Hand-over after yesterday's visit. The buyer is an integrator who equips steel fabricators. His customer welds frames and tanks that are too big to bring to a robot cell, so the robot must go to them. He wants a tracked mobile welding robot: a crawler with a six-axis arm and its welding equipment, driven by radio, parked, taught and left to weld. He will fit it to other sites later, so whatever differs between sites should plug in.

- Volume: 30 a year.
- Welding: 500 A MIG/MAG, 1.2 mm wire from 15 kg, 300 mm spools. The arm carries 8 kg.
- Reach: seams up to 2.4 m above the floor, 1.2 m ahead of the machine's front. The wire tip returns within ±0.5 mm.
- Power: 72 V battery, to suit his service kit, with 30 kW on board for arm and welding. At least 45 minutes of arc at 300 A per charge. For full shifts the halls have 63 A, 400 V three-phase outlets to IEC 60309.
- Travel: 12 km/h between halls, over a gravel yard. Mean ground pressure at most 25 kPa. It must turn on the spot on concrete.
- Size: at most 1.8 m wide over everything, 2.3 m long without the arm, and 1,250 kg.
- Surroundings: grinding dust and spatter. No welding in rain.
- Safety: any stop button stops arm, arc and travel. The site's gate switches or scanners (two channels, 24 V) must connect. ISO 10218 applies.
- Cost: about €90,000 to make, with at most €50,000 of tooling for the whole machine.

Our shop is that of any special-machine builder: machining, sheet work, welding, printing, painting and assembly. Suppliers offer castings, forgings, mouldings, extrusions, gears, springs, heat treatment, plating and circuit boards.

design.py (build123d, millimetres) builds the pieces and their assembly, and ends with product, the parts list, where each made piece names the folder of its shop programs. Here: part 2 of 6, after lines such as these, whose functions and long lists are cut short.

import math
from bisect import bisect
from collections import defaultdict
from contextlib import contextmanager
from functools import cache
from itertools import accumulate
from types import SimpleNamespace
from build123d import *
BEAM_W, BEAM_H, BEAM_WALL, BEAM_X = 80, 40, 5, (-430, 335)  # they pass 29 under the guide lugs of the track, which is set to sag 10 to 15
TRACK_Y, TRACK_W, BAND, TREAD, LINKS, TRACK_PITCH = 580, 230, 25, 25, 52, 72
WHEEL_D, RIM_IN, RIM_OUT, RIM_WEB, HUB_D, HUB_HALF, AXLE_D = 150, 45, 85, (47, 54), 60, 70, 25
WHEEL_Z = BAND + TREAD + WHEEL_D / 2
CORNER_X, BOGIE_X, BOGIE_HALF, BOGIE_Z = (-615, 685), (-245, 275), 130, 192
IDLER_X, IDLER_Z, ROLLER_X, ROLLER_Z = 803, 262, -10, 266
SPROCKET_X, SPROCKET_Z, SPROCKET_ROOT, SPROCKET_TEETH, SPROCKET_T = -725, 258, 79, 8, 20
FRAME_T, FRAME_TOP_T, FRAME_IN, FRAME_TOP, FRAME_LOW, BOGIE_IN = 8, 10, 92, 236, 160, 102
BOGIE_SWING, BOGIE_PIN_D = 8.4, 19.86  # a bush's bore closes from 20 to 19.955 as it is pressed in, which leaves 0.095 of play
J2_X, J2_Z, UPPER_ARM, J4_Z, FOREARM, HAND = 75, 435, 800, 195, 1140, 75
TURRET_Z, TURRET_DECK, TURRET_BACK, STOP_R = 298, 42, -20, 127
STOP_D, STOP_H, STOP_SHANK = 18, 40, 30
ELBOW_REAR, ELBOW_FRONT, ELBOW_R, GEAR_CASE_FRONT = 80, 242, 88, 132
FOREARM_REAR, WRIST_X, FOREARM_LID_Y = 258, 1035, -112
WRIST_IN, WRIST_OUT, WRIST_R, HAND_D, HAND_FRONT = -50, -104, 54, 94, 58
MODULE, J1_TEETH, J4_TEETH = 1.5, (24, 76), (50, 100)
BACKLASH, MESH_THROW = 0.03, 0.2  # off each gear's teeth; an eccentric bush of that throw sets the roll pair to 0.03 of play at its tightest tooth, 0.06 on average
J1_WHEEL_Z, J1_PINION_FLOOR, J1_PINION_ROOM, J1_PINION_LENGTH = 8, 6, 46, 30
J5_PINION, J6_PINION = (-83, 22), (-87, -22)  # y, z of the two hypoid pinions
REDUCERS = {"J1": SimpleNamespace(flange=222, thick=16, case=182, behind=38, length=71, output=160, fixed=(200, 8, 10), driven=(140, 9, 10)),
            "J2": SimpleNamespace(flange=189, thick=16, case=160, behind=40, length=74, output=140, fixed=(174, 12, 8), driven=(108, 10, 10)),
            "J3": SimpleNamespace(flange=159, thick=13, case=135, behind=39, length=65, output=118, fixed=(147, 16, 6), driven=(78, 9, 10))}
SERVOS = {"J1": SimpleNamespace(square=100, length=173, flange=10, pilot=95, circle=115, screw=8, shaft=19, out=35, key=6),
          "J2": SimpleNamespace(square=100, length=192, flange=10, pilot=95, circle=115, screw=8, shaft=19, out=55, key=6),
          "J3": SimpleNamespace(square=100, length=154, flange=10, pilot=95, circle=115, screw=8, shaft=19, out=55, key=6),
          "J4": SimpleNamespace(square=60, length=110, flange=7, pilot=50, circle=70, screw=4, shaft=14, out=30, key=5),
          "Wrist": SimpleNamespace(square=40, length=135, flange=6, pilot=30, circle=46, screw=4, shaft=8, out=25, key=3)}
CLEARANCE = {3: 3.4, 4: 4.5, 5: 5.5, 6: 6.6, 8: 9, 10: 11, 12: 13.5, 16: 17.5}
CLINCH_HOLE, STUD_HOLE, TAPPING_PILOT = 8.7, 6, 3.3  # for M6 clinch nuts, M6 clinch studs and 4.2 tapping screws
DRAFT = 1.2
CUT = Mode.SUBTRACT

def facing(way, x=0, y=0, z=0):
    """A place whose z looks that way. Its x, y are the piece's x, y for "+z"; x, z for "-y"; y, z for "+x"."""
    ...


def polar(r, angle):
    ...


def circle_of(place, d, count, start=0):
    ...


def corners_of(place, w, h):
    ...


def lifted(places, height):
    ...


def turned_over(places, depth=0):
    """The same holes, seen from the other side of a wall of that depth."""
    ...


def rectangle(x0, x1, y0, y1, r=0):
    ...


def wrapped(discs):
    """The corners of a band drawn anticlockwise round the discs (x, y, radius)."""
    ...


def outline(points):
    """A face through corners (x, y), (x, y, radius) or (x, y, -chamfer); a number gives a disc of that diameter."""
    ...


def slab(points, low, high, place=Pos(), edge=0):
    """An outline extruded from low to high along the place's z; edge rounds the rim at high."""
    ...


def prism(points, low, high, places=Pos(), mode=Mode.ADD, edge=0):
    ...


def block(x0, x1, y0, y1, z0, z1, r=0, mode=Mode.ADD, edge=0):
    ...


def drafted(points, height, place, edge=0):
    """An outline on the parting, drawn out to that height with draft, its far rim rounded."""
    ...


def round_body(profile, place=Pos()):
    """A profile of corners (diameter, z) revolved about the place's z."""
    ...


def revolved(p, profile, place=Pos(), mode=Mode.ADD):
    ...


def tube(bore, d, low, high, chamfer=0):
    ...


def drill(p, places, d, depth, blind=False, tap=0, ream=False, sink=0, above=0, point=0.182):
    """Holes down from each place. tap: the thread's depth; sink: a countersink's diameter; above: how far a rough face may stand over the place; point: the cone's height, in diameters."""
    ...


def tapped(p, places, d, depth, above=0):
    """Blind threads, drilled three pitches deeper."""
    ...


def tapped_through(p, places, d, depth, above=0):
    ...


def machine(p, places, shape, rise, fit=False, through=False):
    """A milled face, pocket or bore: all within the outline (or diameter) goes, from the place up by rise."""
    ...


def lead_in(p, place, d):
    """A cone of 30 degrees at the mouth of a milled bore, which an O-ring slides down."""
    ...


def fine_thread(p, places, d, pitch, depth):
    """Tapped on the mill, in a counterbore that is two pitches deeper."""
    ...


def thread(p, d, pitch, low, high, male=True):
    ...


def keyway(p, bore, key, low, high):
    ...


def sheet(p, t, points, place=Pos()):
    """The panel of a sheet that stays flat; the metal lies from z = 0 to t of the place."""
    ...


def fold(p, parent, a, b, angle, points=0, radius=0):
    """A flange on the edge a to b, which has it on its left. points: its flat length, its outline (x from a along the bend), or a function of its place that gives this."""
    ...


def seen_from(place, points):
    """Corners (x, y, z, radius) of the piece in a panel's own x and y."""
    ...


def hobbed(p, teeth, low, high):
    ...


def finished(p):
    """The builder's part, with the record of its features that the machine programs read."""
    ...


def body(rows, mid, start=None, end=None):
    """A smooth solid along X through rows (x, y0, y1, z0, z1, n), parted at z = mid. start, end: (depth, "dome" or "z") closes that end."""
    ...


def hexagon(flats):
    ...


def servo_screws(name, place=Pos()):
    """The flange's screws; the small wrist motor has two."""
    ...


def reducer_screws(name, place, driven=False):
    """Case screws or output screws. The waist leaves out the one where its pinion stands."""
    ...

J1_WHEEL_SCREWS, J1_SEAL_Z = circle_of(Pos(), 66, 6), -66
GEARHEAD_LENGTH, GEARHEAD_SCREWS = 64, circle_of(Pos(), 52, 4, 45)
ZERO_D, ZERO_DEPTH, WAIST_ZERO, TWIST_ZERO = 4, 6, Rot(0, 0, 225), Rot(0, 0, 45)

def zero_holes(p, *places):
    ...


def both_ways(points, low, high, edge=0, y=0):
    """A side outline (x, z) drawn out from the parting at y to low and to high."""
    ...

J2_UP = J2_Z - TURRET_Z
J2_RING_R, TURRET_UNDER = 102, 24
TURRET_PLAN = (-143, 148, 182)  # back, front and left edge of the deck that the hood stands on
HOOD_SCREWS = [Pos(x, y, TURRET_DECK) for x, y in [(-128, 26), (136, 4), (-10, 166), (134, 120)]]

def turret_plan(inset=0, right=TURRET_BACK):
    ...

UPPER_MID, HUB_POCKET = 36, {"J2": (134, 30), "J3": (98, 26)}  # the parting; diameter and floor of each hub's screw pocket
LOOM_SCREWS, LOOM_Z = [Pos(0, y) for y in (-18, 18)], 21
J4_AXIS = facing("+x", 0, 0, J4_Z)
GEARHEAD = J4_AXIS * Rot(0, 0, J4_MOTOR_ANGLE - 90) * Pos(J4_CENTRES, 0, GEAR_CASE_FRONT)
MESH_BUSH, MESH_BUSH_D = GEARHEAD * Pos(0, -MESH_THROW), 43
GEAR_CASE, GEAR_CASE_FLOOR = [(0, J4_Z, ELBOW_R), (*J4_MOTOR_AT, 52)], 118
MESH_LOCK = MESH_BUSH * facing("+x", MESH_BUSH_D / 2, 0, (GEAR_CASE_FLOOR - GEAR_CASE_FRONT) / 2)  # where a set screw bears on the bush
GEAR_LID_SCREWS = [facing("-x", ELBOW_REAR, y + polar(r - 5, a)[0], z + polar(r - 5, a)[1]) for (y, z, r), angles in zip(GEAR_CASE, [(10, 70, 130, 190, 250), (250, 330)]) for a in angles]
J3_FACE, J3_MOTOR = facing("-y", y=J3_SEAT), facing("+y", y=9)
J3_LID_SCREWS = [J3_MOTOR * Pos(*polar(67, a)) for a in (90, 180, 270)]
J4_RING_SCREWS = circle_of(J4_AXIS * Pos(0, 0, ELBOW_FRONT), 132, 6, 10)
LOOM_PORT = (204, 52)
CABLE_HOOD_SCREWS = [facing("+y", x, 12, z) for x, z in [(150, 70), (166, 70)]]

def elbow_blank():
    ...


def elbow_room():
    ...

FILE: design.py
@cache
def make_elbow_housing():
    """The elbow axis is y; the forearm's roll axis runs along x above it."""
    r, rear = REDUCERS["J3"], facing("-x", ELBOW_REAR)
    under = lambda discs, more: wrapped([(y, -z, radius + more) for y, z, radius in discs])
    with BuildPart() as p:
        add(elbow_blank() - elbow_room())
        machine(p, J3_FACE, 172, 4)
        machine(p, J3_FACE * Pos(0, 0, -r.behind - 2), r.case, r.behind + 2, fit=True)
        lead_in(p, J3_FACE, r.case)
        machine(p, facing("-y", y=12), SERVOS["J3"].pilot, 66, fit=True, through=True)
        tapped(p, reducer_screws("J3", J3_FACE), 6, 14)
        machine(p, J3_MOTOR, 170, 4)
        tapped(p, servo_screws("J3", J3_MOTOR), 8, 16)
        tapped(p, J3_LID_SCREWS + CABLE_HOOD_SCREWS, 4, 10)
        machine(p, J4_AXIS * Pos(0, 0, ELBOW_FRONT), 180, 16)
        machine(p, J4_AXIS * Pos(0, 0, 150), 100, ELBOW_FRONT - 150, fit=True)
        machine(p, GEARHEAD, 80, 115)
        tapped(p, J4_RING_SCREWS, 5, 12)
        machine(p, rear, under(GEAR_CASE, 2), 21)
        for (y, z, radius), wall in zip(GEAR_CASE, (9.5, 10)):
            machine(p, facing("-x", GEAR_CASE_FLOOR, y, z), 2 * (radius - wall), GEAR_CASE_FLOOR - ELBOW_REAR)
        machine(p, facing("-x", 150, 0, J4_Z), 94, 150 - GEAR_CASE_FLOOR, through=True)
        machine(p, MESH_BUSH * facing("-z"), MESH_BUSH_D, GEAR_CASE_FRONT - GEAR_CASE_FLOOR, fit=True, through=True)
        drill(p, turned_over([GEARHEAD * at for at in GEARHEAD_SCREWS], GEAR_CASE_FRONT - GEAR_CASE_FLOOR), 5.8, GEAR_CASE_FRONT - GEAR_CASE_FLOOR)
        tapped(p, GEAR_LID_SCREWS, 4, 10)
        drill(p, lifted([MESH_LOCK], 32), 6, 20, blind=True, above=3)
        tapped_through(p, lifted([MESH_LOCK], 12), 5, 12.5)
        zero_holes(p, Pos(0, -68, 81), Pos(ELBOW_FRONT - 12, 0, J4_Z + 82))
    return finished(p)


FOREARM_BOX = [(672, -50, -10, -30, 30, 3), (705, -82, -10, -52, 52, 4), (742, -115, -10, -61, 61, 9), (800, -116, -20, -62, 62, 10), (870, -116, -40, -62, 62, 10), (950, -116, -48, -65, 65, 10), (WRIST_X - 6, -116, -48, -61, 61, 10)]
WRIST_FACE = facing("+x", WRIST_X, -77, 0)
WRIST_SCREWS, WRIST_DOWELS = corners_of(WRIST_FACE, 68, 96), [WRIST_FACE * Pos(-8, z) for z in (-52, 52)]
FOREARM_LID_SCREWS = [facing("-y", x, FOREARM_LID_Y, z) for x in (762, 868, 1000) for z in (-49, 49)]
FOREARM_CLAMPS = [facing("+y", 786, 58), *(facing("+y", 975, -46, z) for z in (-24, 24))]  # drains, which also hold the casting on the machine
SPINDLE_SCREWS = circle_of(Pos(), 68, 6)
ELBOW_SADDLE, FOREARM_SADDLE = facing("+y", 106, 12, 30), facing("-y", 835, -57)  # hold the wrist's cables on both sides of the roll axis


@cache
def forearm_blank():
    with BuildPart() as p:
        add(round_body([(0, FOREARM_REAR - 5), (110, FOREARM_REAR - 3), (110, FOREARM_REAR + 18), (106, FOREARM_REAR + 22), (114, 680), (116, 930), (0, 930)], facing("+x")))
        mouth = [(800, 70), (930 - 8, -52), (960, -52), (960, 70)]
        add([Solid.extrude_taper(outline(mouth), (0, 0, 70), -DRAFT).mirror(Plane.XY) if down else Solid.extrude_taper(outline(mouth), (0, 0, 70), -DRAFT) for down in (0, 1)], mode=CUT)
        add(body(FOREARM_BOX, 0))
        add([drafted(rectangle(WRIST_X - 22, WRIST_X + 4, -122, -33, 3), way, Pos(), 1.5) for way in (61, -61)])
    return p.part


@cache
def forearm_room():
    with BuildPart() as p:
        add(round_body([(0, FOREARM_REAR - 50), (50, FOREARM_REAR - 50), (50, FOREARM_REAR + 24), (95, FOREARM_REAR + 46, 10), (103, 680), (103, 800), (92, 880), (92, 960), (0, 960)], facing("+x")))
        prism(rectangle(752, WRIST_X - 26, -53, 53, 14), 57, 103, facing("-y"))
        prism([(690, -30), (730, -92, 10), (760, -100), (760, -30)], -36, 36)
        prism(rectangle(772, WRIST_X - 26, -43, 43, 12), 100, 160, facing("-y"))
        prism(rectangle(748, 800, -20, 20, 16), 20, 70, facing("-y"))
        prism(rectangle(-110, -59, -45, 45, 5), WRIST_X - 40, WRIST_X + 45, facing("+x"))
    return p.part


@cache
def make_forearm():
    """On the roll axis, x measured from the elbow. The box on its right side holds the two wrist motors."""
    rear = facing("-x", FOREARM_REAR)
    with BuildPart() as p:
        add(forearm_blank() - forearm_room())
        drill(p, FOREARM_CLAMPS, 6.6, 12)
        machine(p, rear, 130, 8)
        machine(p, rear * Pos(0, 0, -3), 86.1, 3, fit=True)
        tapped(p, [rear * Pos(0, 0, -3) * at for at in SPINDLE_SCREWS], 6, 21)
        machine(p, WRIST_FACE, rectangle(-60, 60, -75, 75), 8)
        tapped(p, WRIST_SCREWS, 6, 15)
        drill(p, WRIST_DOWELS, 6, 10, blind=True, ream=True)
        machine(p, facing("-y", y=FOREARM_LID_Y), rectangle(700, WRIST_X - 23, -85, 85), 10)
        tapped_through(p, FOREARM_LID_SCREWS, 4, 9)
        zero_holes(p, Pos(FOREARM_REAR + 10, 0, 55))
    return finished(p)


WRIST_PARTING, WRIST_FLANGE, J5_BEARING_Y = -77, 12, (-67, -52)
J5_RING_SCREWS, J5_HUB_SCREWS = circle_of(Pos(), 83, 8), circle_of(Pos(), 45, 8, 22.5)
J5_PILOT_D, J5_PILOT_END = 34.99, 70.8  # one ground seat for the bearing's inner ring and the crown
WRIST_CAP = facing("-y", FOREARM, WRIST_OUT, 0)
WRIST_CAP_SCREWS = circle_of(WRIST_CAP, 88, 4)
WRIST_MOTORS = [facing("-x", WRIST_X, y, z) for y, z in (J5_PINION, J6_PINION)]
PINION_SHOULDER, PINION_BEARING_W, PINION_SPACER, PINION_SHIM = 32, 8, 16, 0.5  # the shoulder lies so far from the motor's flange
PINION_NUT = PINION_SHOULDER + 2 * PINION_BEARING_W + PINION_SPACER
PINION_PRELOAD = 0.01  # the two spacers are ground as a pair, the inner so much shorter
SLEEVE_D, SLEEVE_PITCH, SLEEVE_BACK, SLEEVE_HEAD, SLEEVE_TAP = 30, 1, 4, 6, 12  # the sleeve's threaded head ends 1.5 short of the motor's pilot


@cache
def wrist_blank():
    with BuildPart() as p:
        side = wrapped([(WRIST_X + 14, -42, 10), (FOREARM, 0, WRIST_R), (WRIST_X + 14, 42, 10)])
        add([drafted(side, height, facing("-y", y=WRIST_PARTING), edge) for height, edge in ((30, 8), (-30, 2))])
        add(both_ways(rectangle(WRIST_X - 3.5, WRIST_X + WRIST_FLANGE + 3, -58, 58, 4), -119, -35, y=WRIST_PARTING))
        add(round_body([(0, -31), (86, -31), (84, -14), (66, -12), (64, 0), (66, 31), (0, 31)], facing("-y", FOREARM, WRIST_PARTING)), mode=CUT)
    return p.part


@cache
def make_wrist_housing():
    """In the forearm's coordinates. It carries both wrist motors and both hypoid stages."""
    inner = facing("+y", FOREARM, J5_BEARING_Y[0])
    with BuildPart() as p:
        add(wrist_blank())
        machine(p, facing("-x", WRIST_X, -77), rectangle(-60, 60, -75, 75), 5)
        drill(p, turned_over(WRIST_SCREWS), CLEARANCE[6], WRIST_FLANGE + 3.5)
        drill(p, turned_over(WRIST_DOWELS), 6, 8, blind=True, ream=True)
        machine(p, lifted(WRIST_MOTORS, -3), SERVOS["Wrist"].pilot, 3, fit=True)
        fine_thread(p, WRIST_MOTORS, SLEEVE_D, SLEEVE_PITCH, SLEEVE_TAP)
        machine(p, lifted(WRIST_MOTORS, -PINION_NUT - PINION_SHIM), 28, PINION_NUT + PINION_SHIM - 3, fit=True)
        machine(p, lifted(WRIST_MOTORS, -PINION_NUT - 6), 23, 6 - PINION_SHIM)
        machine(p, lifted(WRIST_MOTORS, WRIST_X - FOREARM + 18), 12, FOREARM - 24 - WRIST_X - PINION_NUT)
        tapped(p, [at for motor in WRIST_MOTORS for at in servo_screws("Wrist", motor)], 4, 8)
        machine(p, facing("+y", y=WRIST_IN), rectangle(WRIST_X + WRIST_FLANGE, FOREARM + 75, -80, 80), 16)
        machine(p, inner, 95, WRIST_IN - J5_BEARING_Y[0], fit=True)
        tapped(p, [inner * at for at in J5_RING_SCREWS], 4, 8)
        machine(p, facing("-y", y=WRIST_OUT), rectangle(WRIST_X + WRIST_FLANGE, FOREARM + 75, -80, 80), 16)
        machine(p, facing("-y", FOREARM, J5_BEARING_Y[0]), 73, J5_BEARING_Y[0] - WRIST_OUT, through=True)
        tapped(p, WRIST_CAP_SCREWS, 4, 8)
        zero_holes(p, Pos(FOREARM, -85, WRIST_R))
    return finished(p)


HAND_REAR, HAND_SEAL_X, J6_BEARING_X = -28, -20, 48
HAND_HUB = facing("-y", y=J5_BEARING_Y[1])
J6_RING_SCREWS = circle_of(facing("+x", HAND_FRONT), 85, 6)


@cache
def hand_blank():
    with BuildPart() as p:
        barrel = round_body([(0, HAND_REAR - 2), (HAND_D, HAND_REAR - 2, 14), (HAND_D, HAND_FRONT + 5), (0, HAND_FRONT + 5)], facing("+x"))
        add([half & barrel for half in both_ways(rectangle(HAND_REAR - 1, HAND_FRONT + 4, -60, 60), -60, 60)])
        add(round_body([(0, 0), (57, 0), (55, 3 - J5_BEARING_Y[1]), (0, 3 - J5_BEARING_Y[1])], facing("-y")))
    return p.part


@cache
def hand_room():
    return round_body([(0, HAND_REAR - 30), (46, HAND_REAR - 30), (46, -13), (66, -13, 4), (66, HAND_FRONT + 35), (0, HAND_FRONT + 35)], facing("+x"))


@cache
def make_hand():
    """The bend axis is y, the twist axis x."""
    with BuildPart() as p:
        add(hand_blank() - hand_room())
        machine(p, facing("+x", HAND_FRONT), 110, 5)
        machine(p, facing("+x", J6_BEARING_X), 76, HAND_FRONT - J6_BEARING_X, fit=True)
        machine(p, facing("+x", -16), 72, J6_BEARING_X + 16)
        machine(p, facing("+x", HAND_SEAL_X), 58, 4, fit=True)
        machine(p, facing("+x", HAND_REAR - 1), 51, HAND_SEAL_X - HAND_REAR + 1, through=True)
        tapped(p, J6_RING_SCREWS, 4, 9)
        machine(p, HAND_HUB, 70, 4)
        machine(p, facing("-y", y=-40), 35, 12, fit=True)
        machine(p, facing("-y", y=-28), 28, 12)
        tapped(p, [HAND_HUB * at for at in J5_HUB_SCREWS], 4, 8)
        zero_holes(p, Pos(0, 0, HAND_D / 2), facing("+x", 36) * TWIST_ZERO * facing("+x", HAND_D / 2))
    return finished(p)



@cache
def make_stop_buffer():
    """A solid pin in a reamed socket. It holds the drive's peak torque; in a crash the pair bends, and is drawn by its thread and renewed."""
    with BuildPart() as p:
        revolved(p, [(0, -STOP_SHANK), (STOP_D + 0.04, -STOP_SHANK, -1), (STOP_D + 0.04, 0), (23, 0), (23, 3), (STOP_D, 3, 1.5), (STOP_D, STOP_H, -1), (0, STOP_H)])
        tapped(p, [Pos(0, 0, STOP_H)], 6, 10)
    return finished(p)


@cache
def make_j1_wheel():
    with BuildPart() as p:
        revolved(p, [(56, 0, -0.5), (MODULE * (J1_TEETH[1] + 2), 0), (MODULE * (J1_TEETH[1] + 2), 14), (56, 14, -0.5)])
        drill(p, lifted(J1_WHEEL_SCREWS, 14), CLEARANCE[4], 14)
        hobbed(p, J1_TEETH[1], 0, 14)
    return finished(p)


J1_PINION_SCREW = Rot(0, 0, 90) * facing("+x", 15.5, 0, 24)


@cache
def make_j1_pinion():
    tip = MODULE * (J1_TEETH[0] + 2)
    with BuildPart() as p:
        revolved(p, [(19.02, 0, -0.5), (tip, 0), (tip, 17), (31, 17), (31, J1_PINION_LENGTH, -0.5), (19.02, J1_PINION_LENGTH, -0.5)])
        keyway(p, 19, 6, 0, J1_PINION_LENGTH)
        tapped_through(p, [J1_PINION_SCREW], 5, 7)
        hobbed(p, J1_TEETH[0], 0, 17)
    return finished(p)


@cache
def make_cable_tube():
    """The inner wall of the waist's gear case; the centre gear's seal runs on its foot."""
    with BuildPart() as p:
        revolved(p, [(46, 0, -0.5), (49.92, 0, -1), (49.92, 90), (50.07, 92), (50.07, 114, -0.5), (46, 114, -0.8)])
    return finished(p)


J4_WHEEL_X, J4_BEARING_X, J4_WEB, J4_SPIGOT, J4_SEAL_X, LID_TUBE_X = (96, 111), (150, 228), 10, 3.5, 112, (66, 139)
# The two roll spacers are ground together to one length. At 10 N m the six M6 screws shorten the inner by 0.027, and the ring's six M5 at 4 N m the outer by 0.010:
# the bearings, back to back, are preloaded by the 0.017 between these
J4_SPACER, J4_RING_GAP, J6_RING_GAP = J4_BEARING_X[1] - J4_BEARING_X[0] - 10, 0.4, 0.2  # the rings stand off their housings, so that they clamp the bearings


@cache
def make_j4_spindle():
    """z is the distance from the elbow. Six long screws draw wheel, spindle and forearm together. A cone of 20 degrees spreads the seal's lip as the spindle goes in."""
    rear, collar = J4_BEARING_X[0] + 4, J4_BEARING_X[1] + 10
    with BuildPart() as p:
        revolved(p, [(54, rear, -0.5), (80.01, rear, -0.8), (80.01, collar), (83.4, collar), (86, collar + 3.6), (86, FOREARM_REAR + 3, -0.8), (54, FOREARM_REAR + 3, -0.5)])
        half = (FOREARM_REAR + 3 - rear) / 2
        drill(p, lifted(SPINDLE_SCREWS, FOREARM_REAR + 3) + turned_over(lifted(SPINDLE_SCREWS, rear)), CLEARANCE[6], half + 1, blind=True)
    return finished(p)


@cache
def make_j4_wheel():
    (rear, front), web, tip = J4_WHEEL_X, J4_BEARING_X[0] - J4_WEB, MODULE * (J4_TEETH[1] + 2)
    with BuildPart() as p:
        revolved(p, [(130, rear, -0.5), (tip, rear), (tip, front), (90, front), (90, J4_BEARING_X[0] - 4), (86, J4_BEARING_X[0] - 2), (86, J4_BEARING_X[0]), (79.98, J4_BEARING_X[0]), (79.98, J4_BEARING_X[0] + J4_SPIGOT, -0.5),
                     (54, J4_BEARING_X[0] + J4_SPIGOT, -0.5), (54, web, -0.5), (78.6, web), (78.6, J4_SEAL_X), (80, J4_SEAL_X), (80, rear + 7, -1), (130, rear + 7)])
        drill(p, turned_over(lifted(SPINDLE_SCREWS, web)), CLEARANCE[6], J4_WEB + J4_SPIGOT)
        hobbed(p, J4_TEETH[1], rear, front)
    return finished(p)


@cache
def make_j4_pinion():
    """In the gearhead's coordinates. Through its four windows, pin spanner and key reach the mesh bush and the gearhead's screws while the gears are in mesh."""
    tip = MODULE * (J4_TEETH[0] + 2)
    with BuildPart() as p:
        revolved(p, [(14.02, -38.3, -0.3), (tip, -38.3), (tip, -20), (26, -20), (26, -5, -0.5), (14.02, -5, -0.3)])
        keyway(p, 14, 5, -38.3, -5)
        drill(p, circle_of(Pos(0, 0, -20), 46, 4, 45), 17, 18.3)
        hobbed(p, J4_TEETH[0], -38.3, -20)
    return finished(p)


@cache
def make_mesh_bush():
    """Takes the gearhead's pilot off centre. A pin spanner turns it until a dial on the forearm shows the right play; a set screw then locks it."""
    back = GEAR_CASE_FLOOR - GEAR_CASE_FRONT + 0.5
    with BuildPart() as p:
        revolved(p, tube(29, MESH_BUSH_D - 0.04, back, 0, 0.3))
        machine(p, Pos(0, MESH_THROW, -3.5), 40, 3.5, fit=True)
        drill(p, circle_of(Pos(0, 0, -3.5), 35, 4, 45), 3, -3.5 - back)
    return finished(p)


@cache
def make_lid_tube():
    """A sleeve on the gear lid's cable duct, on which the wheel's seal runs. z is the distance from the elbow."""
    rear, front = LID_TUBE_X
    with BuildPart() as p:
        revolved(p, [(50, rear, -0.5), (55, rear, -0.5), (55, front, -1.2), (50, front, -0.8)])
    return finished(p)


@cache
def make_spacer(bore, d, length):
    with BuildPart() as p:
        revolved(p, tube(bore, d, 0, length, 0.3))
    return finished(p)


@cache
def make_pinion_sleeve():
    """In the motor's coordinates. A pin spanner screws it in at 30 N m, so that it clamps the outer rings on their shim with 5 kN, whichever shim the mesh needs."""
    neck = -SLEEVE_BACK - SLEEVE_HEAD
    with BuildPart() as p:
        revolved(p, [(23, -PINION_SHOULDER, -0.3), (27, -PINION_SHOULDER, -0.3), (27, neck), (SLEEVE_D, neck, -0.6), (SLEEVE_D, -SLEEVE_BACK, -0.6), (17, -SLEEVE_BACK, -0.3), (17, neck + 1), (23, neck + 1)])
        thread(p, SLEEVE_D, SLEEVE_PITCH, neck, -SLEEVE_BACK)
        drill(p, circle_of(Pos(0, 0, -SLEEVE_BACK), 23, 2), 3, 3.5, blind=True)
    return finished(p)


@cache
def make_j4_ring():
    """Clamps the roll bearings and carries the lip seal. z = 0 is the housing's face."""
    with BuildPart() as p:
        revolved(p, [(94, -4), (99.95, -4, -0.5), (99.95, J4_RING_GAP), (158, J4_RING_GAP, -0.5), (158, 13, -3), (100, 13, -0.5), (100, 5), (94, 5)])
        drill(p, circle_of(Pos(0, 0, 13), 132, 6, 10), CLEARANCE[5], 13, sink=11.2)
    return finished(p)


@cache
def make_wrist_cap():
    with BuildPart() as p:
        revolved(p, [(0, 7), (62, 7), (62, -1.5), (72.9, -1.5, -0.3), (72.9, 0), (98, 0), (98, 5.5, -0.6), (78, 5.5), (72, 9), (50, 11), (0, 11)])
        drill(p, circle_of(Pos(0, 0, 5.5), 88, 4), CLEARANCE[4], 5.5)
    return finished(p)


@cache
def make_j5_pilot():
    """Centres the hand and the bend axis's crown on their bearing, and carries the twist axis's cross shaft. z is the distance from the wrist centre."""
    with BuildPart() as p:
        revolved(p, [(28, 40, -0.3), (35.05, 40, -0.5), (35.05, 52), (J5_PILOT_D, 52.2), (J5_PILOT_D, J5_PILOT_END, -0.5), (28, J5_PILOT_END, -0.3), (28, 59), (24, 59), (24, 48), (28, 48)])
    return finished(p)


TORCH_SCREWS, TORCH_DOWEL, BEVEL_PIN = circle_of(Pos(), 59, 4), circle_of(Pos(), 59, 1, 22.5), facing("+x", 22, 0, 34)


@cache
def make_tool_flange():
    """The hollow twist spindle; z is the distance from the wrist centre."""
    with BuildPart() as p:
        revolved(p, [(44, HAND_REAR, -1), (50, HAND_REAR, -1), (50, 6), (52.08, 9), (52.08, J6_BEARING_X + 0.2), (60, J6_BEARING_X + 0.2, -0.4), (60, J6_BEARING_X + 8), (65, J6_BEARING_X + 8, -0.6), (65, HAND - 9.5),
                     (72, HAND - 9.5), (72, HAND, -0.5), (44, HAND, -0.8)])
        tapped(p, lifted(TORCH_SCREWS, HAND), 4, 6)
        drill(p, lifted(TORCH_DOWEL, HAND), 4, 7, blind=True, ream=True)
        drill(p, [BEVEL_PIN * Pos(0, 0, 4.1)], 4, 4.5, ream=True)
        zero_holes(p, TWIST_ZERO * facing("+x", 36, 0, HAND - 5))
    return finished(p)


@cache
def make_j6_ring():
    with BuildPart() as p:
        revolved(p, [(70.5, -2), (75.95, -2, -0.3), (75.95, J6_RING_GAP), (HAND_D, J6_RING_GAP), (HAND_D, 6, -1), (75, 6, -0.3), (75, 2), (65.6, 2), (65.6, 0), (70.5, 0)])
        drill(p, circle_of(Pos(0, 0, 6), 85, 6), CLEARANCE[4], 6)
    return finished(p)



@cache
def make_j5_bearing(outer):
    """Crossed roller ring 35 x 95 x 15; z = 0 is the face away from the hand."""
    with BuildPart() as p:
        if outer:
            revolved(p, [(62.1, 0), (95, 0), (95, 15), (62.1, 15), (62.1, 11), (68.1, 7.5), (62.1, 4)])
            machine(p, lifted(J5_RING_SCREWS, 10.6), 8, 5)
            drill(p, lifted(J5_RING_SCREWS, 15), CLEARANCE[4], 15)
        else:
            revolved(p, [(35, 0), (62, 0), (62, 4), (68, 7.5), (62, 11), (62, 15), (35, 15)])
            drill(p, lifted(J5_HUB_SCREWS, 15), CLEARANCE[4], 15)
    return finished(p)


@cache
def make_j6_bearing(outer):
    """Crossed roller ring 60 x 76 x 8."""
    with BuildPart() as p:
        revolved(p, [(67.1, 0), (76, 0), (76, 8), (67.1, 8), (67.1, 5.5), (70.1, 4), (67.1, 2.5)] if outer else [(60, 0), (67, 0), (67, 2.5), (70, 4), (67, 5.5), (67, 8), (60, 8)])
    return finished(p)


@cache
def make_j5_crown():
    """z = 0 bears on the crossed roller ring; the teeth look to +z, and run true to the ground bore, which sits on the pilot."""
    with BuildPart() as p:
        revolved(p, [(35, 0, -0.3), (60, 0), (60, 1), (68, 1), (68, 10.8), (54, 11.6), (54, 4), (35, 4)])
        drill(p, lifted(J5_HUB_SCREWS, 4), CLEARANCE[4], 4)
    return finished(p)


@cache
def make_j6_crown():
    """z is the distance from the wrist centre; the teeth look to -z."""
    with BuildPart() as p:
        revolved(p, [(12.02, 67), (17, 67), (17, 78), (22, 80), (22, 95), (54, 95), (54, 91.4), (68, 92.2), (68, 100), (12.02, 100)])
        block(5.02, 7, -5, 5, 82, 100)
    return finished(p)


@cache
def make_hypoid_pinion():
    """In the motor's coordinates: a keyed socket in which its shaft floats, the bearings' seat, the nut's thread, and the spiral at the tip."""
    floor, tip = -SERVOS["Wrist"].out - 2, WRIST_X - FOREARM + 19
    with BuildPart() as p:
        revolved(p, [(8.02, -7), (15.6, -7), (15.6, -PINION_SHOULDER), (12, -PINION_SHOULDER), (12, -PINION_NUT - 5, -0.5), (10, -PINION_NUT - 5), (10, tip + 14), (8.5, tip), (0, tip), (0, floor), (8.02, floor)])
        thread(p, 12, 1, -PINION_NUT - 5, 1 - PINION_NUT)
        keyway(p, 8, 3, floor, -7)
    return finished(p)


@cache
def make_pinion_nut():
    """KM1."""
    with BuildPart() as p:
        revolved(p, [(12, 0), (17, 0), (22, 1.4), (22, 4), (12, 4)])
        prism(rectangle(9, 12, -1.5, 1.5), 0, 4, [Rot(0, 0, a) for a in range(0, 360, 90)], CUT)
        thread(p, 12, 1, 0, 4, male=False)
    return finished(p)


@cache
def make_bevel_pinion():
    """15 teeth on the cross shaft, which has a flat; z is the distance from the wrist centre."""
    with BuildPart() as p:
        revolved(p, [(0, 27.5), (18.4, 27.5), (22.5, 33.75), (22.5, 36), (16.5, 37), (16.5, 40), (12, 40), (12, 99.5), (10, 99.5), (10, 109.5), (0, 109.5)])
        block(5, 7, -6, 6, 80, 100, mode=CUT)
    return finished(p)


@cache
def make_bevel_wheel():
    """45 teeth; z is the distance from the wrist centre."""
    with BuildPart() as p:
        revolved(p, [(52, 9.6), (55, 9.6), (67.5, 11.7), (69, 18), (64, 20), (64, J6_BEARING_X), (52, J6_BEARING_X)])
        prism(4, 0, 11, BEVEL_PIN, CUT)
    return finished(p)


# ======== Arm: covers ========

HOOD_TOP, HOOD_WALL = 224, 3


@cache
def make_turret_hood():
    """Over the waist and shoulder motors, in the turret's coordinates."""
    deck = Pos(0, TURRET_BACK, TURRET_DECK + 6.3) * Rot(-DRAFT, 0, 0)
    with BuildPart() as p:
        prism(turret_plan(0, TURRET_BACK - 6), 30, HOOD_TOP)
        fillet([e for e in p.edges().group_by(Axis.Z)[-1] if e.center().Y > TURRET_BACK], 26)
        inside = slab(turret_plan(HOOD_WALL, TURRET_BACK - 3), 20, HOOD_TOP - HOOD_WALL)
        add(inside.fillet(23, [e for e in inside.edges().group_by(Axis.Z)[-1] if e.center().Y > TURRET_BACK]), mode=CUT)
        for at in HOOD_SCREWS:
            x, y, _ = at.position
            wall = (x, TURRET_PLAN[2] - 7) if y > 160 else (x + (3 if x > 0 else -7), y)
            prism(wrapped([(x, y, 7), (*wall, 6)]), 30, 70)
        prism(rectangle(-200, 200, -40, 230), -30, 0, deck, CUT)
        prism(wrapped([(J2_X, J2_UP, J2_RING_R + 3.5), (J2_X, 0, J2_RING_R + 3.5)]), -TURRET_BACK - 4, 60, facing("-y"), CUT)
        prism(rectangle(-120, -10, 20, 150, 12), 15, 40, facing("-y"), CUT)
        block(-85, 30, TURRET_BACK - 20, 32, HOOD_TOP - 20, HOOD_TOP, 12, CUT)  # the wire's conduit leans both ways in this slot
        drill(p, turned_over(HOOD_SCREWS), 3.3, 22, blind=True)
        drill(p, [facing("+x", TURRET_PLAN[1], 38, 60)], 10, 2 * HOOD_WALL)  # breather
    return finished(p)


@cache
def make_hub_cap(name):
    d = HUB_POCKET[name][0] + 17
    with BuildPart() as p:
        revolved(p, [(0, 9.5), (0.45 * d, 9.5, d), (d - 22, 4.5), (d - 22, -3), (d - 17.6, -3), (d - 17.6, 0), (d, 0), (d, 4.5, 3), (0.45 * d, 12.5, d), (0, 12.5)])
        if name == "J3":  # the brow that keeps the loom off the hub
            prism([(20, -38, 3), (38, -30, 8), (52, 0, 40), (38, 30, 8), (20, 38, 3), (12, 0, 120)], 6, 18, edge=2)
        else:  # the dent by which the cap is lifted off
            dent = lambda r: wrapped([(-12, 38, r), (-42, -12, r), (-13, 11, r)])
            prism(dent(6), 3, 9.6)
            prism(dent(3), 6, 20, mode=CUT)
        screws = circle_of(Pos(0, 0, 3), d - 8, 3, 60)
        prism(8, 0, 20, screws, CUT)
        drill(p, screws, CLEARANCE[4], 3)
    return finished(p)


@cache
def make_upper_arm_lid():
    with BuildPart() as p:
        sheet(p, 2, rectangle(-56, 56, -30, 30, 8))
        drill(p, corners_of(Pos(0, 0, 2), 96, 44), CLEARANCE[4], 2)
    return finished(p)


@cache
def make_gear_lid():
    """Closes the roll axis's gear case; its lip centres it in the case, and its duct takes the cables through the gears. In the elbow housing's coordinates."""
    rear = facing("-x", ELBOW_REAR)
    shape = lambda more: wrapped([(y, -z, r + more) for y, z, r in GEAR_CASE])
    with BuildPart() as p:
        prism(shape(0), 0, 20, rear, edge=17)
        prism(shape(-11), 0, 15, rear, CUT, edge=9)
        add(round_body([(0, 61), (76, 61), (63, 72), (0, 72)], J4_AXIS))
        add(round_body(tube(150, 2 * (ELBOW_R - 9.5) - 0.3, ELBOW_REAR - 6, ELBOW_REAR + 3, 0.6), J4_AXIS))
        add(round_body([(0, LID_TUBE_X[0]), (55.1, LID_TUBE_X[0]), (55.1, 71), (57, 73), (0, 73)], J4_AXIS), mode=CUT)
        add(round_body([(0, 61), (49.9, 61), (49.9, LID_TUBE_X[1] + 4, -0.5), (0, LID_TUBE_X[1] + 4)], J4_AXIS))
        add(round_body([(0, 59), (55, 59), (45, 64), (45, LID_TUBE_X[1] + 5), (0, LID_TUBE_X[1] + 5)], J4_AXIS), mode=CUT)
        prism(8, 5, 22, GEAR_LID_SCREWS, CUT)
        drill(p, lifted(GEAR_LID_SCREWS, 5), CLEARANCE[4], 5)
    return finished(p)

@cache
def make_j3_motor_cover():
    """In the elbow motor's coordinates; the swelling on +x guards the plug, and lies open over it and the stator."""
    length = SERVOS["J3"].length + 7
    shape = lambda h: [(-h, -h, h - 44), (h, -h, h - 44), (h + 20, -26, 12), (h + 20, 26, 12), (h, h, h - 44), (-h, h, h - 44)]
    with BuildPart() as p:
        prism(shape(56), 0, length, edge=9)
        ears = [Pos(*polar(67, a)) for a in (90, 180, 270)]
        for a in (90, 180, 270):
            prism(wrapped([(*polar(67, a), 7), (*polar(50, a), 12)]), 0, 4)
        prism(shape(53), 0, length - 3, mode=CUT, edge=6)
        prism(rectangle(-27, 46, -15, length - 12, 10), 45, 80, facing("+x"), CUT)
        drill(p, lifted(ears, 4), CLEARANCE[4], 4)
    return finished(p)


@cache
def make_cable_hood():
    """The black cover over the roll motor and the loom's plugs, in the elbow housing's coordinates. It slides off forward, under the forearm."""
    left = facing("+y", y=12)
    shape = lambda w: [(x, -z, r) for x, z, r in [(GEAR_CASE_FRONT + 5.5 - 2 * w, 34 + w, 0), (270, 20 + w, 50 - w), (316 - w, 56, 30 - w), (316 - w, 158 - w, 20 - w), (GEAR_CASE_FRONT + 5.5 - 2 * w, 158 - w, 0)]]
    corner = lambda w: slab(rectangle(-60, 60, -w, 40), 0, 180, Pos(295, 109) * Rot(0, 0, -36))
    with BuildPart() as p:
        prism(shape(0), 0, 112, left)
        fillet([e for e in p.edges().group_by(Axis.Y)[-1] if e.center().X > GEAR_CASE_FRONT + 10], 16)
        add(corner(0), mode=CUT)
        room = slab(shape(3), 3, 109, left)
        add(room.fillet(13, [e for e in room.edges().group_by(Axis.Y)[-1] if e.center().X > GEAR_CASE_FRONT + 10]) - corner(3), mode=CUT)
        add(round_body([(0, 120), (181, 120), (181, 150), (165, ELBOW_FRONT + 16), (120, ELBOW_FRONT + 18), (120, 330), (0, 330)], J4_AXIS), mode=CUT)
        prism(rectangle(120, LOOM_PORT[0] + 14, LOOM_PORT[1] - 12, LOOM_PORT[1] + 12, 11), -20, 0, facing("-y"), CUT)
        drill(p, lifted(CABLE_HOOD_SCREWS, 3), CLEARANCE[4], 3)
        prism(9, 90, 113, CABLE_HOOD_SCREWS, CUT)
    return finished(p)


@cache
def make_forearm_lid():
    side = facing("-y", y=FOREARM_LID_Y)
    shape = lambda w: [(744 + w, -56 + w, 18 - w), (880, -57 + w, 200), (945, -61 + w, 250), (WRIST_X - 24 - w, -57 + w, 4), (WRIST_X - 24 - w, 57 - w, 4), (945, 61 - w, 250), (880, 57 - w, 200), (744 + w, 56 - w, 18 - w)]
    with BuildPart() as p:
        prism(shape(0), 0, 11, side, edge=3.5)
        prism(rectangle(772, WRIST_X - 42, -40, 40, 12), 0, 7.5, side, CUT)
        for at in FOREARM_LID_SCREWS:
            prism(rectangle(-4.5, 4.5, *sorted((-math.copysign(4.5, at.position.Z), math.copysign(20, at.position.Z))), 4), 4, 12, at, CUT)
        drill(p, lifted(FOREARM_LID_SCREWS, 4), CLEARANCE[4], 4)
    return finished(p)


BASE_SOCKETS, BASE_EARTH = {"Loom": Pos(-32, 0, 3), "Lead": Pos(32, 0, 3)}, Pos(0, 30)
SOCKET_BACK, SOCKET_COLLAR, BASE_PLUG_END, SOCKET_GLAND, GLAND_THREAD = -14, 6, 75, 24, 10


@cache
def make_connector_plate():
    with BuildPart() as p:
        sheet(p, 3, rectangle(-90, 90, -61, 61, 9))
        drill(p, corners_of(Pos(0, 0, 3), 160, 104), CLEARANCE[5], 3)
        drill(p, list(BASE_SOCKETS.values()), 40.3, 3)
        drill(p, lifted([BASE_EARTH], 3), STUD_HOLE, 3)
    return finished(p)


@cache
def make_base_socket():
    """Its M40 thread points to -z, through the plate."""
    with BuildPart() as p:
        prism(hexagon(46), 0, SOCKET_COLLAR)
        revolved(p, [(0, 0), (32, 0), (32, SOCKET_BACK), (40, SOCKET_BACK, -1), (40, SOCKET_COLLAR), (36, SOCKET_COLLAR), (36, 22, -1), (0, 22)])
        thread(p, 40, 1.5, SOCKET_BACK, 0)
        thread(p, 32, 1.5, SOCKET_BACK, 0, male=False)
        thread(p, 36, 1.5, SOCKET_COLLAR, 22)
    return finished(p)


@cache
def make_socket_gland(lead):
    """M32, in the back of a base socket. It squeezes the cable, so that the waist's twist stops short of the contacts"""
    end, tip = SOCKET_BACK - SOCKET_GLAND, SOCKET_BACK + GLAND_THREAD
    with BuildPart() as p:
        revolved(p, [(0, end), (33, end, -3), (33, SOCKET_BACK), (32, SOCKET_BACK), (32, tip, -1), (0, tip)])
        thread(p, 32, 1.5, SOCKET_BACK, tip)
        prism(hexagon(36), end + 5, end + 14)
        prism(hexagon(36), SOCKET_BACK - 5, SOCKET_BACK)
        prism(lead - 0.5, end, tip, mode=CUT)
    return finished(p)


@cache
def make_base_plug():
    """In its socket's coordinates: coupling ring, and back shell with the cable's grip."""
    with BuildPart() as p:
        revolved(p, [(36, SOCKET_COLLAR), (45, SOCKET_COLLAR, -1), (45, 32, -1), (34, 32), (34, BASE_PLUG_END, -3), (0, BASE_PLUG_END), (0, 23), (36, 23)])
        thread(p, 36, 1.5, SOCKET_COLLAR, 23, male=False)
    return finished(p)


@cache
def make_socket_nut():
    with BuildPart() as p:
        prism(hexagon(46), 0, 6)
        prism(40, 0, 6, mode=CUT)
        thread(p, 40, 1.5, 0, 6, male=False)
    return finished(p)


@cache
def make_loom_cradle():
    """Stands on the pad's two drafted faces; the loom runs along x."""
    drop = 23 * math.tan(math.radians(DRAFT))
    with BuildPart() as p:
        prism([(-23, -drop), (0, 0), (23, -drop), (23, LOOM_Z, 1), (-23, LOOM_Z, 1)], -9, 9, facing("+x"))
        prism(19.5, -9, 9, facing("+x", z=LOOM_Z), CUT)
        drill(p, lifted(LOOM_SCREWS, LOOM_Z), CLEARANCE[5], LOOM_Z + 1)
    return finished(p)


@cache
def make_loom_clamp():
    """Squeezes the 20 loom into its cradle."""
    with BuildPart() as p:
        prism(26, -9, 9, facing("+x"))
        block(-9, 9, -13, 13, -13, 0, mode=CUT)
        block(-9, 9, -23, 23, 0, 4, 3)
        prism(19.5, -9, 9, facing("+x"), CUT)
        drill(p, lifted(LOOM_SCREWS, 4), CLEARANCE[5], 4)
    return finished(p)


@cache
def make_loom_boot():
    with BuildPart() as p:
        revolved(p, [(24, -22), (49.4, -22), (50.2, 0), (60, 0), (60, 4, 2), (24, 4)])
    return finished(p)



INSULATOR_T, INSULATOR_FLOOR, BRACKET_T, CRASH_LENGTH, TORCH_BODY, TORCH_SIDE = 20, 7, 6, 56, 84, 30
CRASH_SCREWS, CRASH_DOWEL = circle_of(Pos(), 58, 4, 45), [Rot(0, 0, 180) * at for at in TORCH_DOWEL]
NECK_D, NECK_WALL, NECK_RUN, NECK_R, NECK_BEND, NECK_END = 16, 2, 100, 60, 45, 40
NECK_TIP = Pos(NECK_R, 0, NECK_RUN) * Rot(0, NECK_BEND, 0) * Pos(-NECK_R, 0, NECK_END)
NECK_SEAT, WIRE_TIP = Pos(0, 0, TORCH_BODY) * Rot(0, 0, 180), 71
# The sensor rides ahead of the nozzle and looks along the wire into the joint, from its stand-off
SENSOR_FRONT, SENSOR_STANDOFF = 112, 80
SENSOR_SEAT = NECK_SEAT * NECK_TIP * facing("-y", 0, -TORCH_SIDE - BRACKET_T, WIRE_TIP - SENSOR_STANDOFF - SENSOR_FRONT)
SENSOR_SCREWS, BRACKET_SCREWS = [Pos(x, 0) for x in (-18, 18)], corners_of(facing("+y", 0, TORCH_SIDE, 40), 30, 24)
TORCH_SOCKETS, CRASH_SOCKET = [facing("+x", 26, y, 40) for y in (-12, 12)], facing("+x", 36, 0, 28)


@cache
def make_torch_insulator():
    """No metal passes through it: flange and mount each have a dowel of their own, on opposite sides, and the mount's screws end in blind threads."""
    with BuildPart() as p:
        revolved(p, [(36, -4, -1), (43.95, -4, -0.5), (43.95, 0), (72, 0), (72, INSULATOR_T, -0.5), (44, INSULATOR_T, -0.5), (44, INSULATOR_T - 3.5), (36, INSULATOR_T - 3.5)])
        drill(p, turned_over(TORCH_DOWEL) + lifted(CRASH_DOWEL, INSULATOR_T), 4, 7, blind=True, ream=True)
        machine(p, lifted(TORCH_SCREWS, INSULATOR_FLOOR), 8, INSULATOR_T - INSULATOR_FLOOR)
        drill(p, lifted(TORCH_SCREWS, INSULATOR_FLOOR), CLEARANCE[4], INSULATOR_FLOOR)
        tapped(p, lifted(CRASH_SCREWS, INSULATOR_T), 5, 12)
    return finished(p)


@cache
def make_sensor_bracket():
    """In the torch body's coordinates. It hangs on the torch, so that a knock on the sensor trips the collision mount."""
    ears = [SENSOR_SEAT * at for at in SENSOR_SCREWS]
    rim = [BRACKET_SCREWS[1], BRACKET_SCREWS[3], *ears, BRACKET_SCREWS[0]]
    with BuildPart() as p:
        sheet(p, BRACKET_T, wrapped([(at.position.X, at.position.Z, 11) for at in rim]), facing("-y", y=TORCH_SIDE + BRACKET_T))
        drill(p, lifted(BRACKET_SCREWS, BRACKET_T), CLEARANCE[5], BRACKET_T, sink=11.2)
        drill(p, ears, CLEARANCE[4], BRACKET_T)
    return finished(p)


@cache
def make_seam_sensor():
    """132 x 65 x 28; its mounting face is z = 0, and it looks along +y past a spatter shield."""
    with BuildPart() as p:
        block(-32.5, 32.5, -20, SENSOR_FRONT, 0, 28, 4, edge=2)
        block(-22, 22, SENSOR_FRONT - 2, SENSOR_FRONT, 5, 23, mode=CUT)
        block(-25, 25, 100, 140, 0, 1.5)
        prism(12, 20, 32, facing("-y", z=14))
        tapped(p, turned_over(SENSOR_SCREWS), 4, 8)
    return finished(p)


@cache
def make_crash_mount():
    with BuildPart() as p:
        revolved(p, [(36, -3), (43.95, -3, -0.5), (43.95, 0), (74, 0, -1), (74, 12), (71, 12), (71, 15), (74, 15), (74, CRASH_LENGTH, -2), (30, CRASH_LENGTH), (30, CRASH_LENGTH - 14), (36, CRASH_LENGTH - 14)])
        prism(10, 0, 8, CRASH_SOCKET)
        drill(p, turned_over(CRASH_DOWEL), 4, 8, blind=True, ream=True)
        prism(9.5, 40, CRASH_LENGTH, CRASH_SCREWS, CUT)
        drill(p, lifted(CRASH_SCREWS, 40), CLEARANCE[5], 40)
    return finished(p)


@cache
def make_torch_body():
    """The lead's plug turns in its back, inside the slip ring; the box holds the pull drive's rolls, with their motor on its side; the neck seats in its nose."""
    with BuildPart() as p:
        revolved(p, [(22.5, -14), (30, -14, -1), (30, -3), (27.5, -3), (27.5, 0), (62, 0, -1), (62, 16), (46, 34), (42, TORCH_BODY - 18), (27.5, TORCH_BODY - 18), (27.5, TORCH_BODY - 15), (30, TORCH_BODY - 15),
                     (30, TORCH_BODY, -1), (20, TORCH_BODY, -0.5), (20, TORCH_BODY - 20), (14, TORCH_BODY - 20), (14, 20), (22.5, 20)])
        add(slab(rectangle(-26, 26, -26, TORCH_SIDE, 4), 16, 64, edge=2) - slab(30, 16, 64))
        prism(36, 26, 88, facing("-y", z=40), edge=3)
        prism(10, 0, 8, TORCH_SOCKETS)
        tapped(p, BRACKET_SCREWS, 5, 16)
        thread(p, 30, 1.5, -14, -3)
        thread(p, 30, 1.5, TORCH_BODY - 15, TORCH_BODY)
    return finished(p)


@cache
def make_neck_nut():
    with BuildPart() as p:
        revolved(p, [(30, -13), (42, -13, -1), (42, 12), (36, 17), (20.5, 17), (20.5, 5), (30, 5)])
        thread(p, 30, 1.5, -13, 1, male=False)
    return finished(p)


@cache
def make_torch_neck():
    """Plug, bent tube, and the diffuser that lets the gas into the nozzle and holds the contact tip."""
    with BuildPart() as p:
        bend = Pos(NECK_R, 0, NECK_RUN)
        spot = lambda a, on=0: (bend * Rot(0, a, 0) * Pos(-NECK_R, 0, on)).position
        path = Wire([Edge.make_line((0, 0, 0), spot(0)), Edge.make_three_point_arc(spot(0), spot(NECK_BEND / 2), spot(NECK_BEND)), Edge.make_line(spot(NECK_BEND), spot(NECK_BEND, NECK_END))])
        sweep(outline(NECK_D) - outline(NECK_D - 2 * NECK_WALL), path)
        revolved(p, [(12, -18, -0.3), (19.95, -18, -1), (19.95, 0), (26, 0), (26, 5), (20, 5), (20, 16, -0.5), (14, 16), (14, 0), (12, 0)])
        revolved(p, [(6.8, -12), (13, -12), (13, -1), (18, -1), (18, 3), (14, 3), (14, 5), (16, 5), (16, 15, -0.7), (12, 15), (12, 34, -0.5), (8, 34), (8, 24), (6.8, 24)], NECK_TIP)
        drill(p, [NECK_TIP * Rot(0, 0, a) * facing("+x", 6, 0, 20) for a in range(0, 360, 90)], 2, 3.5)
    return finished(p)


@cache
def make_contact_tip():
    with BuildPart() as p:
        revolved(p, [(1.4, -8), (8, -8), (8, 0), (10, 0), (10, 14), (5.5, 22), (1.4, 22)])
    return finished(p)


@cache
def make_nozzle():
    with BuildPart() as p:
        revolved(p, [(18.2, 0), (24, 0, -0.5), (24, 42), (18, 58), (15, 58), (20, 42), (20, 15), (16, 15), (16, 3), (18.2, 3)])
    return finished(p)


# ======== Running gear. Plates lie in x, y = the vehicle's x, z; turned pieces have z across the track, from its middle ========

def across(x, z, y=0):
    return facing("-y", x, y, z)


TRACK_WHEELS = [(CORNER_X[0], WHEEL_Z, WHEEL_D / 2), (CORNER_X[1], WHEEL_Z, WHEEL_D / 2), (IDLER_X, IDLER_Z, WHEEL_D / 2), (ROLLER_X, ROLLER_Z, WHEEL_D / 2), (SPROCKET_X, SPROCKET_Z, SPROCKET_ROOT)]


@cache
def make_track():
    """230 x 72 x 52 rubber track with steel cores; the sprocket's teeth stand in the pockets between them."""
    band = lambda more: wrapped([(x, z, r + more) for x, z, r in TRACK_WHEELS])
    line = outline(band(BAND / 2)).outer_wire()
    first = line.param_at_point((SPROCKET_X - SPROCKET_ROOT - BAND / 2, SPROCKET_Z, 0))

    def link(k):
        """A place on the pitch line, with y outward."""
        along = (first + k / LINKS) % 1
        return Plane(line @ along, x_dir=-(line % along), z_dir=(0, 0, 1)).location

    top = BAND / 2 + TREAD
    lug = [(-21, 6), (21, 6), (10, top, 3), (-10, top, 3)]
    guide = [(-18, -8), (-7, -BAND / 2 - 24, 4), (7, -BAND / 2 - 24, 4), (18, -8)]
    with BuildPart() as p:
        prism(band(BAND), -TRACK_W / 2, TRACK_W / 2)
        prism(band(0), -TRACK_W / 2, TRACK_W / 2, mode=CUT)
        cores = [link(k + 0.5) for k in range(LINKS)]
        prism(lug, 18, TRACK_W / 2, [at * Pos(0, 0, shift) for at in cores for shift in (0, -18 - TRACK_W / 2)])
        prism(guide, 15, 38, [at * Pos(0, 0, shift) for at in cores for shift in (0, -53)])
        prism([(-23, -BAND), (23, -BAND), (17, BAND), (-17, BAND)], -13, 13, [link(k) for k in range(LINKS)], CUT)
    return finished(p)


@cache
def make_wheel_rim():
    """Welded to the hub's shoulder, away from the bearing's seat."""
    inner, outer = RIM_WEB
    with BuildPart() as p:
        revolved(p, [(56, inner, -0.5), (134, inner), (138, RIM_IN), (WHEEL_D, RIM_IN, -2), (WHEEL_D, RIM_OUT, -2), (138, RIM_OUT, -1), (136, outer + 8), (122, outer), (56, outer, -0.5)])
        drill(p, [Pos(*polar(44, 30), outer)], 8, outer - inner)  # drains the dish, and takes the painter's hook
    return finished(p)


@cache
def make_wheel_hub():
    """The bearings' seats are bored to size once the rims are welded on."""
    half = [(45.5, HUB_HALF, -1.1), (45.5, HUB_HALF - 11.5), (43, HUB_HALF - 11.5)], [(HUB_D, RIM_WEB[0]), (55.92, RIM_WEB[0]), (55.92, HUB_HALF, -1)]
    other = lambda points: [(d, -z, *rest) for d, z, *rest in points[::-1]]
    with BuildPart() as p:
        revolved(p, other(half[1]) + half[1] + half[0] + other(half[0]))
        machine(p, [Pos(0, 0, HUB_HALF - 12), facing("-z", z=12 - HUB_HALF)], 46.98, 12, fit=True)
    return finished(p)


@cache
def make_axle(inside):
    """inside: half the room between the plates that it is bolted through."""
    shank, tip = inside + FRAME_T - 1, inside + FRAME_T + 33
    half = [(AXLE_D - 0.05, shank, -0.5), (20, shank), (20, tip, -1.7), (0, tip)]
    with BuildPart() as p:
        revolved(p, [(d, -z, *rest) for d, z, *rest in half[::-1]] + half)
        thread(p, 20, 2.5, shank + 4, tip)
        thread(p, 20, 2.5, -tip, -shank - 4)
    return finished(p)


@cache
def make_frame_side():
    """The bushes' seats are drilled and reamed in line through both sides, once the frame is welded."""
    (rear, front), ear = CORNER_X, 26
    points = [(rear - 40, WHEEL_Z - 30, 28), (rear + 22, WHEEL_Z - 30, 28), (rear + 70, FRAME_LOW, 40), (front - 95, FRAME_LOW, 40), (front - 25, WHEEL_Z - 30, 28), (front + 48, WHEEL_Z - 30, 26), (front - 18, FRAME_TOP, 15),
              (ROLLER_X + 48, FRAME_TOP, 10), (ROLLER_X + 20, ROLLER_Z + ear, 18), (ROLLER_X - 20, ROLLER_Z + ear, 18), (ROLLER_X - 48, FRAME_TOP, 10), (rear - 5, FRAME_TOP, 15)]
    with BuildPart() as p:
        sheet(p, FRAME_T, points)
        drill(p, [Pos(x, z, FRAME_T) for x, z in [(rear, WHEEL_Z), (front, WHEEL_Z), (ROLLER_X, ROLLER_Z)]], AXLE_D + 0.3, FRAME_T)
        drill(p, [Pos(x, BOGIE_Z, FRAME_T) for x in BOGIE_X], 25, FRAME_T, ream=True)
    return finished(p)


FOOT_PLATE, FOOT_PLATE_T = (150, 170), 10
FORK_X, TENSION_X, TENSION_Z, TENSION_BOLT = (545, 708), 462, FRAME_TOP + 36, 90
FORK_BACK, FORK_ON = 45, 13  # the idler's travel: back to lever the track on, and forward as it wears
FORK_BOLT_X, FORK_BOLT_Y = (585, 640), (-45, 45)
FORK_BOLTS = [Pos(x, y) for x in FORK_BOLT_X for y in FORK_BOLT_Y]


def foot_bolts(place):
    return corners_of(place, 118, 110)


@cache
def make_frame_top(front):
    with BuildPart() as p:
        sheet(p, FRAME_TOP_T, rectangle(*((ROLLER_X + 82, CORNER_X[1] - 28) if front else (CORNER_X[0] + 20, ROLLER_X - 82)), -FRAME_IN, FRAME_IN))
        block(*((100, 240) if front else (-335, -120)), -65, 65, 0, FRAME_TOP_T, 20, CUT)
        tapped_through(p, foot_bolts(Pos(BEAM_X[front], 0, FRAME_TOP_T)) + (lifted(FORK_BOLTS, FRAME_TOP_T) if front else []), 10, FRAME_TOP_T)
    return finished(p)


@cache
def make_tension_lug():
    with BuildPart() as p:
        sheet(p, 15, [(-50, 0), (50, 0), (26, 62, 14), (-26, 62, 14)])
        tapped_through(p, [Pos(0, TENSION_Z - FRAME_TOP, 15)], 16, 15)
    return finished(p)


@cache
def make_idler_fork():
    """Slides on the frame's top; the tension screw pushes its back tab, four bolts lock it."""
    (rear, front), radius = FORK_X, 10
    half, z = FRAME_IN - radius, FRAME_T + radius
    axle = IDLER_Z - FRAME_TOP
    with BuildPart() as p:
        web = sheet(p, FRAME_T, [(rear, -half), (front, -half), (front, half), (rear, half), (rear, 50), (rear - 4, 50), (rear - 4, -50), (rear, -50)])
        for y, a, b in ((FRAME_IN, (rear, half), (front, half)), (-FRAME_IN, (front, -half), (rear, -half))):
            cheek = [(rear, y, z), (front + 14, y, z, 6), (front + 40, y, axle - 25, 20), (IDLER_X + 27, y, axle - 25, 25), (IDLER_X + 27, y, axle + 27, 25), (front, y, 64, 60), (rear, y, 64, 8)]
            fold(p, web, a, b, 90, lambda place: seen_from(place, cheek), radius)
            drill(p, [facing("+y" if y < 0 else "-y", IDLER_X, y, axle)], AXLE_D + 0.3, FRAME_T)
        fold(p, web, (rear - 4, -50), (rear - 4, 50), 90, [(0, 0), (100, 0), (100, 42, 8), (0, 42, 8)], radius)
        prism(rectangle(FORK_BOLT_X[0] - FORK_ON - 5.5, FORK_BOLT_X[1] + FORK_BACK + 5.5, -5.6, 5.6, 5.5), 0, FRAME_T, [Pos(0, y) for y in FORK_BOLT_Y], CUT)
    return finished(p)


@cache
def make_bogie_plate():
    drop = WHEEL_Z - BOGIE_Z
    with BuildPart() as p:
        sheet(p, FRAME_T, [(0, -30, 30), (BOGIE_HALF + 13, drop - 34, 23), (BOGIE_HALF + 35, drop + 8, 23), (0, 30, 27), (-BOGIE_HALF - 35, drop + 8, 23), (-BOGIE_HALF - 13, drop - 34, 23)])
        drill(p, [Pos(x, drop, FRAME_T) for x in (-BOGIE_HALF, BOGIE_HALF)], AXLE_D + 0.3, FRAME_T)
        drill(p, [Pos(0, 0, FRAME_T)], 16, FRAME_T, ream=True)
    return finished(p)


@cache
def make_bogie_pin():
    tip = BOGIE_IN + FRAME_T - 0.4
    with BuildPart() as p:
        revolved(p, [(0, -tip), (15.98, -tip, -0.5), (15.98, -BOGIE_IN), (BOGIE_PIN_D, -BOGIE_IN, -0.3), (BOGIE_PIN_D, BOGIE_IN, -0.3), (15.98, BOGIE_IN), (15.98, tip, -0.5), (0, tip)])
        tapped(p, [Pos(0, 0, tip), facing("-z", z=-tip)], 8, 20)
    return finished(p)
